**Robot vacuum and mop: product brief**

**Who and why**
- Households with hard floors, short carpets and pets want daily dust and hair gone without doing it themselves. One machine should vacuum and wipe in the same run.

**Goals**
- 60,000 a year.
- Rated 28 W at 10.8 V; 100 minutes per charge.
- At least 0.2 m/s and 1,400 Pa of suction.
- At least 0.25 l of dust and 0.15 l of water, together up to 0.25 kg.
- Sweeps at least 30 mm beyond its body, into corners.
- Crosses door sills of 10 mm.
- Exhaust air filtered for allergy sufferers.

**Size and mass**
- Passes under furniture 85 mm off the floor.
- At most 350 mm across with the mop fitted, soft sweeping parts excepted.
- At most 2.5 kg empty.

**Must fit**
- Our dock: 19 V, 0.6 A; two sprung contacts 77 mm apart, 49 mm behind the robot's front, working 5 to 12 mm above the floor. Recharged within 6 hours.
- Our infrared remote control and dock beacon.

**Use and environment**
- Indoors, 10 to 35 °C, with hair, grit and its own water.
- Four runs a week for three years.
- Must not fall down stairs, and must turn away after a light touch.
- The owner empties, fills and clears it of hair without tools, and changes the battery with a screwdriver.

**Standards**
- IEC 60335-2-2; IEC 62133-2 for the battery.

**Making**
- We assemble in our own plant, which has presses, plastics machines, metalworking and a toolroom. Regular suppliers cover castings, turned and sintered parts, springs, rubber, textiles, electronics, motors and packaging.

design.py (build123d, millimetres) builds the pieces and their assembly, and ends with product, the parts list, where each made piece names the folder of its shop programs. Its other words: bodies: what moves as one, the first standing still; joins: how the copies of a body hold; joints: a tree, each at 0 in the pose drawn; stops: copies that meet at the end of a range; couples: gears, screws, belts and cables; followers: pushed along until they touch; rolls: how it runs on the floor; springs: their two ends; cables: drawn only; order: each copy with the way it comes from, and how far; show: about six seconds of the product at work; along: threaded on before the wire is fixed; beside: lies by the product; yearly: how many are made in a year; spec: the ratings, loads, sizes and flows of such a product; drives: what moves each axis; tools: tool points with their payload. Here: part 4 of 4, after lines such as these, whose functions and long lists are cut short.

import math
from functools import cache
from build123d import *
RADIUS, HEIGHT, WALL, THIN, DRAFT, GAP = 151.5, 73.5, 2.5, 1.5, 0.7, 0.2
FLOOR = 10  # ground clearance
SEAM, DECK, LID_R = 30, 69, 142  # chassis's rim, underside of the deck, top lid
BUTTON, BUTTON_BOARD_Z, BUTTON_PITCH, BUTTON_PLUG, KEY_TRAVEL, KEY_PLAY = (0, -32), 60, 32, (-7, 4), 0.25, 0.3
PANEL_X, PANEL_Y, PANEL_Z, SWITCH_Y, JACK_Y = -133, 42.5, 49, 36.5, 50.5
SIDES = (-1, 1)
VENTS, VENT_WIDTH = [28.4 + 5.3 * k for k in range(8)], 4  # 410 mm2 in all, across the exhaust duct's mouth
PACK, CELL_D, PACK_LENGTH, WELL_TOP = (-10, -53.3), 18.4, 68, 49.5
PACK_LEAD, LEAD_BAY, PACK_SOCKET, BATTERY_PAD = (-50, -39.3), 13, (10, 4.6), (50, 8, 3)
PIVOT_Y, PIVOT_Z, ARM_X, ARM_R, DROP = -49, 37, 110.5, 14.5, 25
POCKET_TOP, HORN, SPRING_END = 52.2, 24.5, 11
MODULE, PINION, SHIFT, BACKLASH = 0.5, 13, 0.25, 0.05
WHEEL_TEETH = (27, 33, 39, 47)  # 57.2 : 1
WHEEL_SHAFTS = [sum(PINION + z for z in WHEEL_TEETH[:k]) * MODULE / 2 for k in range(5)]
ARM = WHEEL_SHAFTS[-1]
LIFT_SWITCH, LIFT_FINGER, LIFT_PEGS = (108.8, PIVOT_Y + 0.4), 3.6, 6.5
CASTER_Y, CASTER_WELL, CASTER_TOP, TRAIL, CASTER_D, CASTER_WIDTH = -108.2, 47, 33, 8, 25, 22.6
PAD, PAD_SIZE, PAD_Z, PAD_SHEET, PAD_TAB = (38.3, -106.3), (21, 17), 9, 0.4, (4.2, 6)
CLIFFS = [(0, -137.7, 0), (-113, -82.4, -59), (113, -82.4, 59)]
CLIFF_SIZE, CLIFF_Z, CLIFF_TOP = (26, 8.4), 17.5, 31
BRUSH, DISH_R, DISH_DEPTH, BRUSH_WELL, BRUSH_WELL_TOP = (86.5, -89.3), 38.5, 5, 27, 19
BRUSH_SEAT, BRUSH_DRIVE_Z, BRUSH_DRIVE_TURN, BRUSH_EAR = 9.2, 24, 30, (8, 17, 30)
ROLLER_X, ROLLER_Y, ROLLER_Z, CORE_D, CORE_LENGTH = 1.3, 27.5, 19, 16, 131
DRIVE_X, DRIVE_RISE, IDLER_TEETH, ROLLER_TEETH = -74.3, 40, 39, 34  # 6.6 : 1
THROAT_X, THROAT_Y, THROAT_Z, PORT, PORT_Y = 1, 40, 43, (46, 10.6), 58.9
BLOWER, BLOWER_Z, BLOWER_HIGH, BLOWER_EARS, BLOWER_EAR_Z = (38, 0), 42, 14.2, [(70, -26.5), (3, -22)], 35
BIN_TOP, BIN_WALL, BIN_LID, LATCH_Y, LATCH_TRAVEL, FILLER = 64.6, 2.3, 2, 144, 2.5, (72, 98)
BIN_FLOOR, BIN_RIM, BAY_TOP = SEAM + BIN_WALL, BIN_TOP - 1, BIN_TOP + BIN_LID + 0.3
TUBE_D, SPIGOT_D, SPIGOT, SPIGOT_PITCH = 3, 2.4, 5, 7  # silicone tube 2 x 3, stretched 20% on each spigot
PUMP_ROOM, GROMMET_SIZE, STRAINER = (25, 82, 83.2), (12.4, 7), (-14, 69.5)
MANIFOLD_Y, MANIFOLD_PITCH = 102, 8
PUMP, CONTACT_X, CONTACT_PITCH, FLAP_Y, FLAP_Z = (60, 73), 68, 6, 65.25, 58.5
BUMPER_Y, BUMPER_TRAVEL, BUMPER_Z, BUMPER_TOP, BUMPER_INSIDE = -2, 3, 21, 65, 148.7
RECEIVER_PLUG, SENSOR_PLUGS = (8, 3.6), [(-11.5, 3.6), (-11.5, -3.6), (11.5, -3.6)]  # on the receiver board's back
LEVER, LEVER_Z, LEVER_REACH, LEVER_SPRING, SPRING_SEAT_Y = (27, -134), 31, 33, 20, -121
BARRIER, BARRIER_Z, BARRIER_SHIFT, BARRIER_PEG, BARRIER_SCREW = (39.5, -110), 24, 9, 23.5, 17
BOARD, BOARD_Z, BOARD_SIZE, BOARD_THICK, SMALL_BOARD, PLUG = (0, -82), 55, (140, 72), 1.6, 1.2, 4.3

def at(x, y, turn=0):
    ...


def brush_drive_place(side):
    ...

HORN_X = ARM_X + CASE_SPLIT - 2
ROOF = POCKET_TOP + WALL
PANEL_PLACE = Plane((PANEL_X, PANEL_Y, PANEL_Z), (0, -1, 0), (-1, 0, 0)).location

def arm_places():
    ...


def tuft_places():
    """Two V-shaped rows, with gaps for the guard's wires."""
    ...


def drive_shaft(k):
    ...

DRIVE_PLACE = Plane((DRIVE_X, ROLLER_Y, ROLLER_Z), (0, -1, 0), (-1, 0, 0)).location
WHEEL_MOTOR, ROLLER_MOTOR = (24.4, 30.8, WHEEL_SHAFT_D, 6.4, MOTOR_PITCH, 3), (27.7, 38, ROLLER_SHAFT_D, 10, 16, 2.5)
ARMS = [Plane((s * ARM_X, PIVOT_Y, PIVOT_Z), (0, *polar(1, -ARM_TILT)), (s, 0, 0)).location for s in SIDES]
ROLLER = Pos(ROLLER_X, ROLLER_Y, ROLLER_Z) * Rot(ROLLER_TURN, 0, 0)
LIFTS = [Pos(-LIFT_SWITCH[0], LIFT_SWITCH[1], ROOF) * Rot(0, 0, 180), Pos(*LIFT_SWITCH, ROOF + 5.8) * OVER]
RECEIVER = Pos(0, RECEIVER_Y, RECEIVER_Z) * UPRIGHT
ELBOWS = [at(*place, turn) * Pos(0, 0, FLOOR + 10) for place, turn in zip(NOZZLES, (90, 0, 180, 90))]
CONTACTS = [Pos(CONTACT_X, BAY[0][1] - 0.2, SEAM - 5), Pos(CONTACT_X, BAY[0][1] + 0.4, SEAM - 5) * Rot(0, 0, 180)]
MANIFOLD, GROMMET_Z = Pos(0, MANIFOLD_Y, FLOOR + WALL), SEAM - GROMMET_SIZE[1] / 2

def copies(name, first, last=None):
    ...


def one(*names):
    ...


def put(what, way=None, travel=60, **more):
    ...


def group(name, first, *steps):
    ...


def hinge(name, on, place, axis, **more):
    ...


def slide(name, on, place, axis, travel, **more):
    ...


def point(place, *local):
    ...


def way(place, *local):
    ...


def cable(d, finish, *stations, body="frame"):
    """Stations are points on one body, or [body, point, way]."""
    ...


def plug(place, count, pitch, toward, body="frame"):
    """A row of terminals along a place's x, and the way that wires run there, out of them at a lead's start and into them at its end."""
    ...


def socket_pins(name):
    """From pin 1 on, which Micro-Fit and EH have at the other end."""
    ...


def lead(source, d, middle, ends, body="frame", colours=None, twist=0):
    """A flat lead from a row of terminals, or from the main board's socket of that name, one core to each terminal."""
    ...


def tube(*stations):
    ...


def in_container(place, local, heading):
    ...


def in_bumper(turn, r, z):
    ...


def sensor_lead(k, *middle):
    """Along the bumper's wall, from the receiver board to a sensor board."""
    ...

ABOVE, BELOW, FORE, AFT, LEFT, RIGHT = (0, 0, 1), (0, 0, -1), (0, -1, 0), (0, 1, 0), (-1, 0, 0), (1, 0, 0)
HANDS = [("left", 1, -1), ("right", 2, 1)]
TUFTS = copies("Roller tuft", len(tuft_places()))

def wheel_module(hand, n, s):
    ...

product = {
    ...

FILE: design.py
    "joints": [
        slide("bumper", "frame", (0, BUMPER_Y, BUMPER_Z), AFT, BUMPER_TRAVEL),  # it also skews in its play, so that a knock from one side trips one barrier first
        # The switch's own dome lifts the button, which alone rises into the play above it
        slide("button", "frame", (*BUTTON, DECK), BELOW, KEY_TRAVEL, range=[-KEY_PLAY, KEY_TRAVEL], holds_by="hand"),
        *[joint for (hand, n, s), arm in zip(HANDS, ARMS) for joint in (
            hinge(f"{hand} arm", "frame", point(arm, 0, 0, 0), LEFT, range=[0, DROP], lifted=True),
            hinge(f"{hand} wheel", f"{hand} arm", point(arm, ARM, 0, 0), RIGHT),
            *[hinge(f"{hand} gear {k}", f"{hand} arm", point(arm, WHEEL_SHAFTS[k], 0, 7), RIGHT) for k in (3, 2, 1)],
            hinge(f"{hand} rotor", f"{hand} arm", point(arm, 0, 0, 0), RIGHT),
            hinge(f"{hand} brush", "frame", (s * BRUSH[0], BRUSH[1], BRUSH_DRIVE_Z), (0, 0, -s)),
            slide(f"{hand} lift switch", "frame", point(LIFTS[n - 1], LIFT_PEGS / 2, 3, 2.9), AFT, 2),
            hinge(f"{hand} lever", "frame", (s * LEVER[0], LEVER[1], LEVER_Z), (0, 0, s), range=[0, 6]))],
        hinge("caster", "frame", (0, CASTER_Y, CASTER_TOP + 5), ABOVE), hinge("caster roller", "caster", (0, CASTER_Y + TRAIL, CASTER_D / 2), RIGHT),
        hinge("roller", "frame", (ROLLER_X, ROLLER_Y, ROLLER_Z), RIGHT),
        *[hinge(name, "frame", point(DRIVE_PLACE, *drive_shaft(k + 1), 5), RIGHT) for k, name in enumerate(("idler", "roller step", "roller rotor"))],
        hinge("impeller", "frame", (*BLOWER, BLOWER_Z), ABOVE),
        slide("container", "frame", (0, 80, SEAM), AFT, 95, comes_out=True, after={"latch": LATCH_TRAVEL}, holds_by=["Latch-1", "Top shell-1"]),
        slide("latch", "container", (0, LATCH_Y, 58), BELOW, LATCH_TRAVEL),
        hinge("flap", "container", (THROAT_X, FLAP_Y, FLAP_Z), RIGHT, range=[0, 70], holds_by="load"),
    ],
    "stops": [
        {"joint": "bumper", "at": 0, "between": ["Bumper-1", "Chassis-1"]}, {"joint": "bumper", "at": BUMPER_TRAVEL, "between": ["Bumper cap-1", "Top shell-1"]},
        {"joint": "button", "at": -KEY_PLAY, "between": ["Button-1", "Light guide-1"]}, {"joint": "button", "at": KEY_TRAVEL, "between": ["Tact plunger-1", "Tact switch-1"]},
        *[{"joint": f"{hand} arm", "at": end, "between": [f"{hand.title()} gear case-1", "Chassis-1"]} for hand, n, s in HANDS for end in (0, DROP)],
        {"joint": "latch", "at": 0, "between": ["Latch-1", "Bin-1"]}, {"joint": "latch", "at": LATCH_TRAVEL, "between": ["Latch-1", "Bin-1"]},
        {"joint": "container", "at": 0, "between": ["Tank-1", "Chassis-1"]},
    ],
    "couples": [
        *[{"follows": f"{hand} {follower}", "drive": f"{hand} {driver}", "ratio": -count / PINION, "between": [f"{a}-{n}", f"{b}-{n}"]} for hand, n, s in HANDS
          for follower, driver, count, a, b in zip(("rotor", "gear 1", "gear 2", "gear 3"), ("gear 1", "gear 2", "gear 3", "wheel"), WHEEL_TEETH,
                                                   ("Pinion", "Gear 27", "Gear 33", "Gear 39"), ("Gear 27", "Gear 33", "Gear 39", "Output gear"))],
        {"follows": "idler", "drive": "roller", "ratio": -ROLLER_TEETH / IDLER_TEETH, "between": ["Idler gear-1", "Roller gear-1"]},
        {"follows": "roller step", "drive": "idler", "ratio": -IDLER_TEETH / PINION, "between": ["Gear 33-3", "Idler gear-1"]},
        {"follows": "roller rotor", "drive": "roller step", "ratio": -WHEEL_TEETH[1] / PINION, "between": ["Roller pinion-1", "Gear 33-3"]},
    ],
    "followers": [
        *[{"joint": f"{hand} lever", "between": [f"Bumper lever-{n}", "Bumper-1"], "toward": -1} for hand, n, s in HANDS],
        *[{"joint": f"{hand} lift switch", "between": [f"Lift plunger-{n}", f"{hand.title()} gear case-1"], "toward": -1} for hand, n, s in HANDS],
    ],
    "springs": [
        *[{"copy": f"Wheel spring-{n}", "from": [f"{hand} arm", [s * HORN_X, PIVOT_Y + 3, PIVOT_Z + HORN]], "to": ["frame", [s * HORN_X, SPRING_END - 0.1, PIVOT_Z + HORN]]} for hand, n, s in HANDS],
        *[{"copy": f"Bumper spring-{n}", "from": ["frame", [s * (LEVER[0] + LEVER_SPRING), SPRING_SEAT_Y, LEVER_Z]], "to": [f"{hand} lever", [s * (LEVER[0] + LEVER_SPRING), LEVER[1] + 0.5, LEVER_Z]]} for hand, n, s in HANDS],
        {"copy": "Latch spring-1", "from": ["container", [0, LATCH_Y, BIN_FLOOR]], "to": ["latch", [0, LATCH_Y, BIN_TOP - THIN]]},
    ],
    "drives": [  # speeds on the pack's 10.8 V
        *[{"joint": f"{hand} wheel", "by": [f"Wheel motor-{n}", f"Wheel rotor-{n}"], "rated": 0.1, "peak": 0.3, "speed": 450} for hand, n, s in HANDS],
        *[{"joint": f"{hand} brush", "by": [f"Brush gearmotor-{n}", f"Brush stub-{n}"], "rated": 0.03, "peak": 0.06, "speed": 810} for hand, n, s in HANDS],
        {"joint": "roller", "by": ["Roller motor-1", "Roller rotor-1"], "rated": 0.04, "peak": 0.1, "speed": 6500},
        {"joint": "impeller", "by": ["Blower-1", "Impeller-1"], "rated": 0.005, "peak": 0.012, "speed": 116400},
    ],
    "tools": [{"on": "Bin-1", "at": [0, 100, 40], "payload_kg": 0.25}],
    "rolls": {"along": FORE, "wheels": [["left wheel", "Tyre-1"], ["right wheel", "Tyre-2"], ["caster roller", "Caster roller-1"]]},
    "beside": one("Mop holder", "Mop cloth", "Mop washer") + copies("Hook tape", 4),
    # Rails. Pack: 10.8 V, 2.6 A in full use and 4.6 A with every motor at its limit (4.9 A at 9 V), through its own protection, 7 A Micro-Fit plugs, 20 AWG wire, a 5 A fuse and the 6 A side switch.
    # Dock pads and jack: 19 V 0.6 A, each through a diode and a resettable fuse to a charger chip, which needs no firmware: 0.67 A, 12.55 V, precharge, and the pack's thermistor.
    # 3.3 V 0.5 A from a step-down converter that pack and dock both feed. Wheel motors: an H-bridge each, limited to 0.44 A, which is 0.3 N m at the wheel and spares the gears;
    # the "wheel" leads also carry 3.3 V and the encoder's pulses. Roller (0.7 A, cut at 1.5 A), side brushes (0.1 A, cut at 0.3 A) and pump (0.05 A): low-side switches, "roller",
    # "brush" and "pump" leads. Blower (1.4 A, or 1.7 A at 9 V): its own driver, with speed and tacho lines in the "blower" lead. Lift switches, light barriers, cliff sensors, infrared receivers and
    # button: inputs of the controller, each on the lead of its name; obstacle and wall sensors plug into the receiver board and share its lead. All infrared lamps hang on a
    # switched 3.3 V. There is no stop button: the side switch cuts the pack.
    "cables": [
        # 100 mm of the pack's lead lie folded in the bay, so that it is plugged in with the pack outside the well
        *lead("battery", 1.7, [(-43, -40, 60.5), (-48.5, -38, 60), *[(*PACK_LEAD, z) for z in (54, 44, 34)], (-52, -40, 24), (-52, -50, 17), (-52, -63, 20), (-52, -66.5, 31), (-52, -63, 42),
                               (-53, -54, 43), (-53, -50, 34), (-50, -51, 27)], plug(Pos(PACK[0] - PACK_LENGTH / 2, PACK[1], 26) * Rot(0, 0, 90), 3, 2, FORE)),
        # The three leads to the top shell each hang in a loop, so that the shell stands 100 mm off while they are plugged in
        *lead("switch", 1.7, [(-60, -34, 60), (-77, -20, 64), (-78, 12, 64), (-79, 33, 56), (-82, 42, 44), (-86, 43, 28), (-96, 42, 19), (-106, 41, 27), (-105, 40, 42), (-109, 38, 49)],
              plug(PANEL_PLACE * at(PANEL_Y - SWITCH_Y, 0, 90) * Pos(0, 0, -17), 2, 7, ABOVE)),
        *lead("jack", 1.2, [(-68, -36, 60), (-83, -22, 64), (-84, 12, 64), (-86, 33, 54), (-89, 47, 42), (-89, 50, 26), (-98, 51, 18), (-108, 51, 26), (-108, 51, 42), (-113, 50.5, 49)],
              plug(PANEL_PLACE * Pos(PANEL_Y - JACK_Y, 0, -13), 2, 4.5, ABOVE)),
        *lead("button", 0.7, [(-9, -41, 57.5), (-13, -31, 54), (-15, -27, 42), (-20, -27, 27), (-38, -27, 21), (-56, -26, 22), (-61, -21, 23), (-55, -17, 24), (-36, -18, 25), (-15, -19, 29), (-8, -25, 44)],
              plug(Pos(*BUTTON) * Pos(*BUTTON_PLUG, BUTTON_BOARD_Z - PLUG), 5, 1, ABOVE)),
        *lead("roller", 1.2, [(-28, -32, 57), (-22, -16, 53)], plug(DRIVE_PLACE * at(*drive_shaft(3), DRIVE_RISE) * Pos(0, 0, -ROLLER_MOTOR[1] - 3.4), 2, 18, ABOVE)),
        *lead("blower", 1, [(51, -39, 54), (49, -36, 43), (42, -26, 37)], plug(Pos(BLOWER[0], BLOWER[1] - 10.8, 38), 4, 2, AFT), colours=("red", "black", "blue", "yellow")),
        *lead("pump", 1, [(65, -35, 60), (80, -15, 58), (83, 22, 42), (82, 42, 35), (72, 51, 29)], plug(CONTACTS[0] * Pos(0, -5, 2.5), 2, CONTACT_PITCH, AFT)),
        *[cable(1.2, finish, pin, *middle, (s * 49, -108, 42), (s * 48.5, PAD[1], 28), (s * 48, PAD[1], PAD_Z + WALL + PAD_SHEET))
          for s, pin, finish, middle in zip(SIDES, socket_pins("dock")[::-1], ("black rubber", "red rubber"), ([(-24, -124, 55), (-37, -119, 50)], [(-16, -125, 55), (0, -123, 51), (34, -118, 51)]))],
        *lead("front cliff", 0.7, [(-7, -128, 55), (-3, -135, 44)], plug(at(*CLIFFS[0]) * Pos(0, 0, CLIFF_TOP + PLUG), 3, 1, BELOW)),
        *lead("receiver", 0.7, [(12.5, -125, 58), (11, -127, 52), (9, -131, 48)], plug(RECEIVER * Pos(*RECEIVER_PLUG, -PLUG), 8, 1, ABOVE, "bumper")),
        *sensor_lead(0, (-16, -135, 48), (-22.5, -138.5, 48), *[in_bumper(-a, r, z) for a, r, z in ((13, 144, 48), (25, 144.5, 49), (38, 144.5, 53), (51, 144.5, 58), (64, 145, 59), (72, 143, 55), (77, 138, 44))]),
        *[core for k, s in zip((1, 2), SIDES) for core in sensor_lead(k, (s * 16, -135, 41), *[in_bumper(s * a, r, 40) for a, r in ((11, 139), (19, 140.5), (26, 139), (31, 137.5))])],
        *[core for (hand, n, s), arm in zip(HANDS, ARMS) for core in (
            *lead(f"{hand} wheel", 0.9, [(s * 79, -60, 61), (s * 78, -51, 61), (s * 75, PIVOT_Y, 54)], plug(arm * Pos(0, s * 10.2, -36), 5, 1.5, (0, -s, 0), f"{hand} arm")),
            *lead(f"{hand} lift", 0.8, [(s * 83, -72, 60), (s * 97, -58, 63), (s * 103, -46, 64)], plug(Pos(s * (LIFT_SWITCH[0] - 2.5), LIFT_SWITCH[1] + 5.7, ROOF + 3.2), 2, 5, BELOW)),
            *lead(f"{hand} cliff", 0.7, [(s * 93, -81, 57), (s * 102, -80, 47), (s * 109, -81, 40.5)], plug(at(*CLIFFS[n]) * Pos(0, 0, CLIFF_TOP + PLUG), 3, 1, BELOW)),
            # The right brush turns the other way, so its cores change places at the motor
            *lead(f"{hand} brush", 1, [(s * 76, -93, 59)], plug(brush_drive_place(s) * Pos(8, 0, BRUSH_DRIVE_Z + 29) * Rot(0, 0, 90), 2, 8, BELOW), twist=180 if s > 0 else 0),
            *lead(f"{hand} bump", 0.7, [(s * 38, -124, 54), (s * 42, -114, 42), (s * 41, -102, 38)],
                  plug(Pos(s * BARRIER[0], BARRIER[1] + BARRIER_SHIFT + 1.2, BARRIER_Z + SMALL_BOARD + PLUG), 3, 1, BELOW)))],
        *[cable(1, finish, tuple(point(CONTACTS[1], k * CONTACT_PITCH / 2, -5, 2.5)), (CONTACT_X - k * 2.5 + 1.5, PUMP[1] + k * 3.5 - 1, 28), (PUMP[0] + 17, PUMP[1] + k * 3.5, FLOOR + WALL + 14.5), body="container")
          for k, finish in zip(SIDES, ("red rubber", "black rubber"))],
        # Silicone tubes: from the strainer to the pump, from the pump to the manifold, and on to the elbows in the four nozzles
        tube(in_container(Pos(*STRAINER, FLOOR + WALL), (SPIGOT, 0, 2.5), RIGHT), in_container(Pos(*PUMP), (PUMP_ROOM[0] + 0.6 - PUMP[0], -SPIGOT_PITCH / 2, GROMMET_Z), RIGHT),
             in_container(Pos(*PUMP, FLOOR + WALL), (-12 - SPIGOT, -SPIGOT_PITCH / 2, 9), RIGHT)),
        tube(in_container(Pos(*PUMP, FLOOR + WALL), (-12 - SPIGOT, SPIGOT_PITCH / 2, 9), LEFT), in_container(Pos(*PUMP), (PUMP_ROOM[0] + 0.6 - PUMP[0], SPIGOT_PITCH / 2, GROMMET_Z), LEFT),
             (7, 78, 20), in_container(MANIFOLD, (0, -MANIFOLD_PITCH - SPIGOT, 2.5), AFT)),
        *[tube(in_container(MANIFOLD, (s * (2.5 + SPIGOT), k * MANIFOLD_PITCH / 2, 2.5), (s, 0, 0)), *[(s * x, y, z) for x, y, z in middle], in_container(ELBOWS[n], (2 + SPIGOT, 0, 2), LEFT))
          for s, ends in zip(SIDES, ((0, 1), (3, 2))) for n, k, middle in zip(ends, SIDES, ([(30, 99, 19), (55, 101, 24), (81, 97, 24)], []))],
    ],
    "order": [
        put("Chassis-1"), put(copies("Charging pad", 2) + copies("Cliff window", 3) + copies("Brush felt", 2) + one("Battery pad", "Battery connector", "Serial label"), BELOW, 50),
        put(copies("Cliff board", 3), ABOVE, 45), put(one("Spring contacts") + copies("Spring pin", 2), ABOVE, 45),
        group("caster axle", "Caster roller-1", put("Caster pin-1", RIGHT, 35)), group("caster", "Caster fork-1", put("@caster axle", BELOW, 25)),
        put("@caster", BELOW, 30), put("Caster stem-1", ABOVE, 45),
        *[put([f"Brush gearmotor-{n}", f"Brush stub-{n}"], ABOVE) for hand, n, s in HANDS], put(copies("Gearmotor screw", 4), ABOVE, 45),
        group("roller gear", "Roller gear-1", put("Journal pin-1", LEFT, 15)), group("drive lid", "Drive lid-1", put("Bush-6", RIGHT, 15)),
        group("roller drive", "Drive case-1", put(copies("Drive pin", 2), LEFT, 25), put(one("Roller motor", "Roller rotor"), RIGHT, 30), put(copies("Roller motor screw", 2), LEFT, 25),
              put("Roller pinion-1", LEFT, 20), put("Gear 33-3", LEFT, 20), put("Idler gear-1", LEFT, 20), put("@roller gear", LEFT, 20), put("@drive lid", LEFT, 20), put(copies("Drive lid screw", 3), LEFT, 20)),
        put("@roller drive", ABOVE, 65), put(copies("Drive screw", 2), ABOVE, 50),
        group("throat", "Throat-1", put("Port gasket-1", AFT, 10)), put("@throat", ABOVE, 30), put(copies("Throat screw", 2), ABOVE, 35),
        put(one("Blower", "Impeller"), ABOVE, 40), put(copies("Blower screw", 2), ABOVE, 45), put("Blower gasket-1", ABOVE, 20),
        group("exhaust", "Exhaust duct-1", put("Exhaust lid-1", ABOVE, 10)), put("@exhaust", ABOVE, 30), put("Exhaust screw-1", ABOVE, 35),
        group("fan duct", "Fan duct-1", put("Fan duct lid-1", ABOVE, 10), put("Port gasket-2", AFT, 10)), put("@fan duct", ABOVE, 25), put(copies("Duct screw", 2), ABOVE, 25),
        *[step for hand in HANDS for step in wheel_module(*hand)], *[put([f"Lift switch-{n}", f"Lift plunger-{n}"], ABOVE, 20) for hand, n, s in HANDS],
        put(copies("Wheel spring", 2), ABOVE, 20),

        *[step for hand, n, s in HANDS for step in (group(f"{hand} barrier", f"Bump board-{n}", put(f"Light barrier-{n}", ABOVE, 10)), put(f"@{hand} barrier", ABOVE, 45))],
        put(copies("Barrier screw", 2), ABOVE, 50),
        *[step for hand, n, s in HANDS for step in (group(f"{hand} lever", f"Bumper lever-{n}", put(f"Bumper spring-{n}", AFT, 10)), put(f"@{hand} lever", ABOVE, 45))],
        put(copies("Lever washer", 2), ABOVE, 40), put(copies("Lever screw", 2), ABOVE, 45),
        put("Nose weight-1", ABOVE, 35), put(copies("Weight screw", 2), ABOVE, 40), put("Main board-1", ABOVE, 20), put(copies("Board screw", 4), ABOVE, 20),
        group("bumper", "Bumper-1", put(one("Receiver board") + copies("Obstacle board", 3), ABOVE, 35), put("Bumper cap-1", ABOVE, 10), put("Bumper window-1", FORE, 140)), put("@bumper", ABOVE, 55),
        put("Bumper strip-1", BELOW, 20), put(copies("Bumper screw", 6), BELOW, 25),
        group("screen", "Filter screen-1", put("Filter mesh-1", FORE, 10)), group("bin lid", "Bin lid-1", put("Lid gasket-1", BELOW, 20)),
        group("container", "Tank-1", put(copies("Nozzle", 4) + one("Mop magnet"), BELOW, 20), put("Magnet screw-1", BELOW, 20), put(one("Water pump", "Water manifold", "Water strainer", "Tube grommet") + copies("Nozzle elbow", 4), ABOVE, 25),
              put(one("Pump contacts") + copies("Contact stud", 2), ABOVE, 15),
              put("Bin-1", ABOVE, 25), put("Tank screw-1", BELOW, 15), put(one("Inlet flap", "Latch spring", "Fill plug", "HEPA filter"), ABOVE, 40), put("Foam filter-1", ABOVE, 40),
              put("@screen", ABOVE, 40), put("Latch-1", ABOVE, 35), put("@bin lid", ABOVE, 20)),
        put("@container", AFT, 100),
        group("button board", "Button board-1", put(one("Tact switch", "Tact plunger"), ABOVE, 10)),
        group("switch panel", "Switch panel-1", put(one("Power switch", "Charging jack"), LEFT, 35), put("Jack nut-1", RIGHT, 15)),
        group("top", "Top shell-1", put("Top lid-1", ABOVE, 10), put("Light guide-1", BELOW, 45), put("Button-1", BELOW, 45), put("@button board", BELOW, 45), put(copies("Button screw", 2), BELOW, 45),
              put("@switch panel", path=[[18, 0, 0], [0, 0, -40]])),
        put("@top", ABOVE, 50), put(copies("Housing screw", 7), BELOW, 65),
        put("Battery plug-1", BELOW, 45), put("Battery pack-1", BELOW, 45), group("hatch", "Battery hatch-1", put("Rating label-1", BELOW, 10)),
        put("@hatch", turn={"at": [0, -29.3, FLOOR + 3], "axis": RIGHT, "angle": 8}, path=[[0, -2.2, 0], [0, 0, -15]]), put(copies("Hatch screw", 2), BELOW, 20),
        group("roller", "Roller core-1", put("Roller blade-1", in_place="poured"),  # injected over the core
              *[put(copy, way(ROLLER * place, 0, 0, 1), 10) for copy, place in zip(TUFTS, tuft_places())],
              put("Roller drive end-1", LEFT, 15), put("Roller idle end-1", RIGHT, 15), put("Roller pin-1", RIGHT, 15), put("Bush-5", RIGHT, 10), put("Bearing cap-1", RIGHT, 10)),
        put("@roller", path=[[4.6, 0, 0], [0, 0, -40]]),
        group("guard", "Guard-1", put(copies("Guard wire", 2), BELOW, 15), put("Scraper-1", BELOW, 15), put("Clamp strip-1", BELOW, 15), put(copies("Scraper screw", 4), BELOW, 15)),
        put("@guard", turn={"at": [0, -0.5, FLOOR + WALL], "axis": LEFT, "angle": 17}, path=[[0, 1.4, -0.3], [0, 0, -20]]),
        # The side brush is moulded round its tufts, which aren't pushed in afterwards
        *[step for hand, n, s in HANDS for step in (
            group(f"{hand} brush", f"Side brush-{n}", *[put(f"Side tuft-{3 * n - 2 + k}", way(arm, 1, 0, 0), 12) for k, arm in enumerate(arm_places())]), put(f"@{hand} brush", BELOW, 20))],
        group("mop holder", "Mop holder-1", put(copies("Hook tape", 4), BELOW, 10), put("Mop washer-1", ABOVE, 10)), put("Mop cloth-1", ABOVE, 10), put("@mop holder", ABOVE, 20),
    ],
    "show": [
        {"move": {"button": KEY_TRAVEL}, "seconds": 0.1}, {"move": {"button": 0}, "seconds": 0.1},
        {"move": {"roll": 260, "left brush": 720, "right brush": 720, "roller": 2160, "impeller": 7200, "flap": 55}, "seconds": 2.2, "steady": True},
        {"move": {"bumper": BUMPER_TRAVEL}, "seconds": 0.3},
        {"move": {"roll": 140, "bumper": 0, "caster": 180, "left brush": 1080, "right brush": 1080, "roller": 3240, "impeller": 10800}, "seconds": 1.2, "steady": True},
        {"move": {"roll": 0, "left brush": 1440, "right brush": 1440, "roller": 4320, "impeller": 14400, "flap": 0}, "seconds": 1.3, "steady": True},
        {"move": {"latch": LATCH_TRAVEL}, "seconds": 0.3}, {"move": {"container": 60}, "seconds": 0.8},
    ],
    "spec": {"size": [306, 306, HEIGHT], "grams": 2150, "volts": 10.8, "watts": 28, "run_hours": 1.67, "use": "indoor floor robot",
             "flows": [{"of": "air", "in": [THROAT_X, THROAT_Y, THROAT_Z - 3], "out": [141.5, VENTS[4], 50], "open": {"flap": 55}, "bore": 4}]},
}
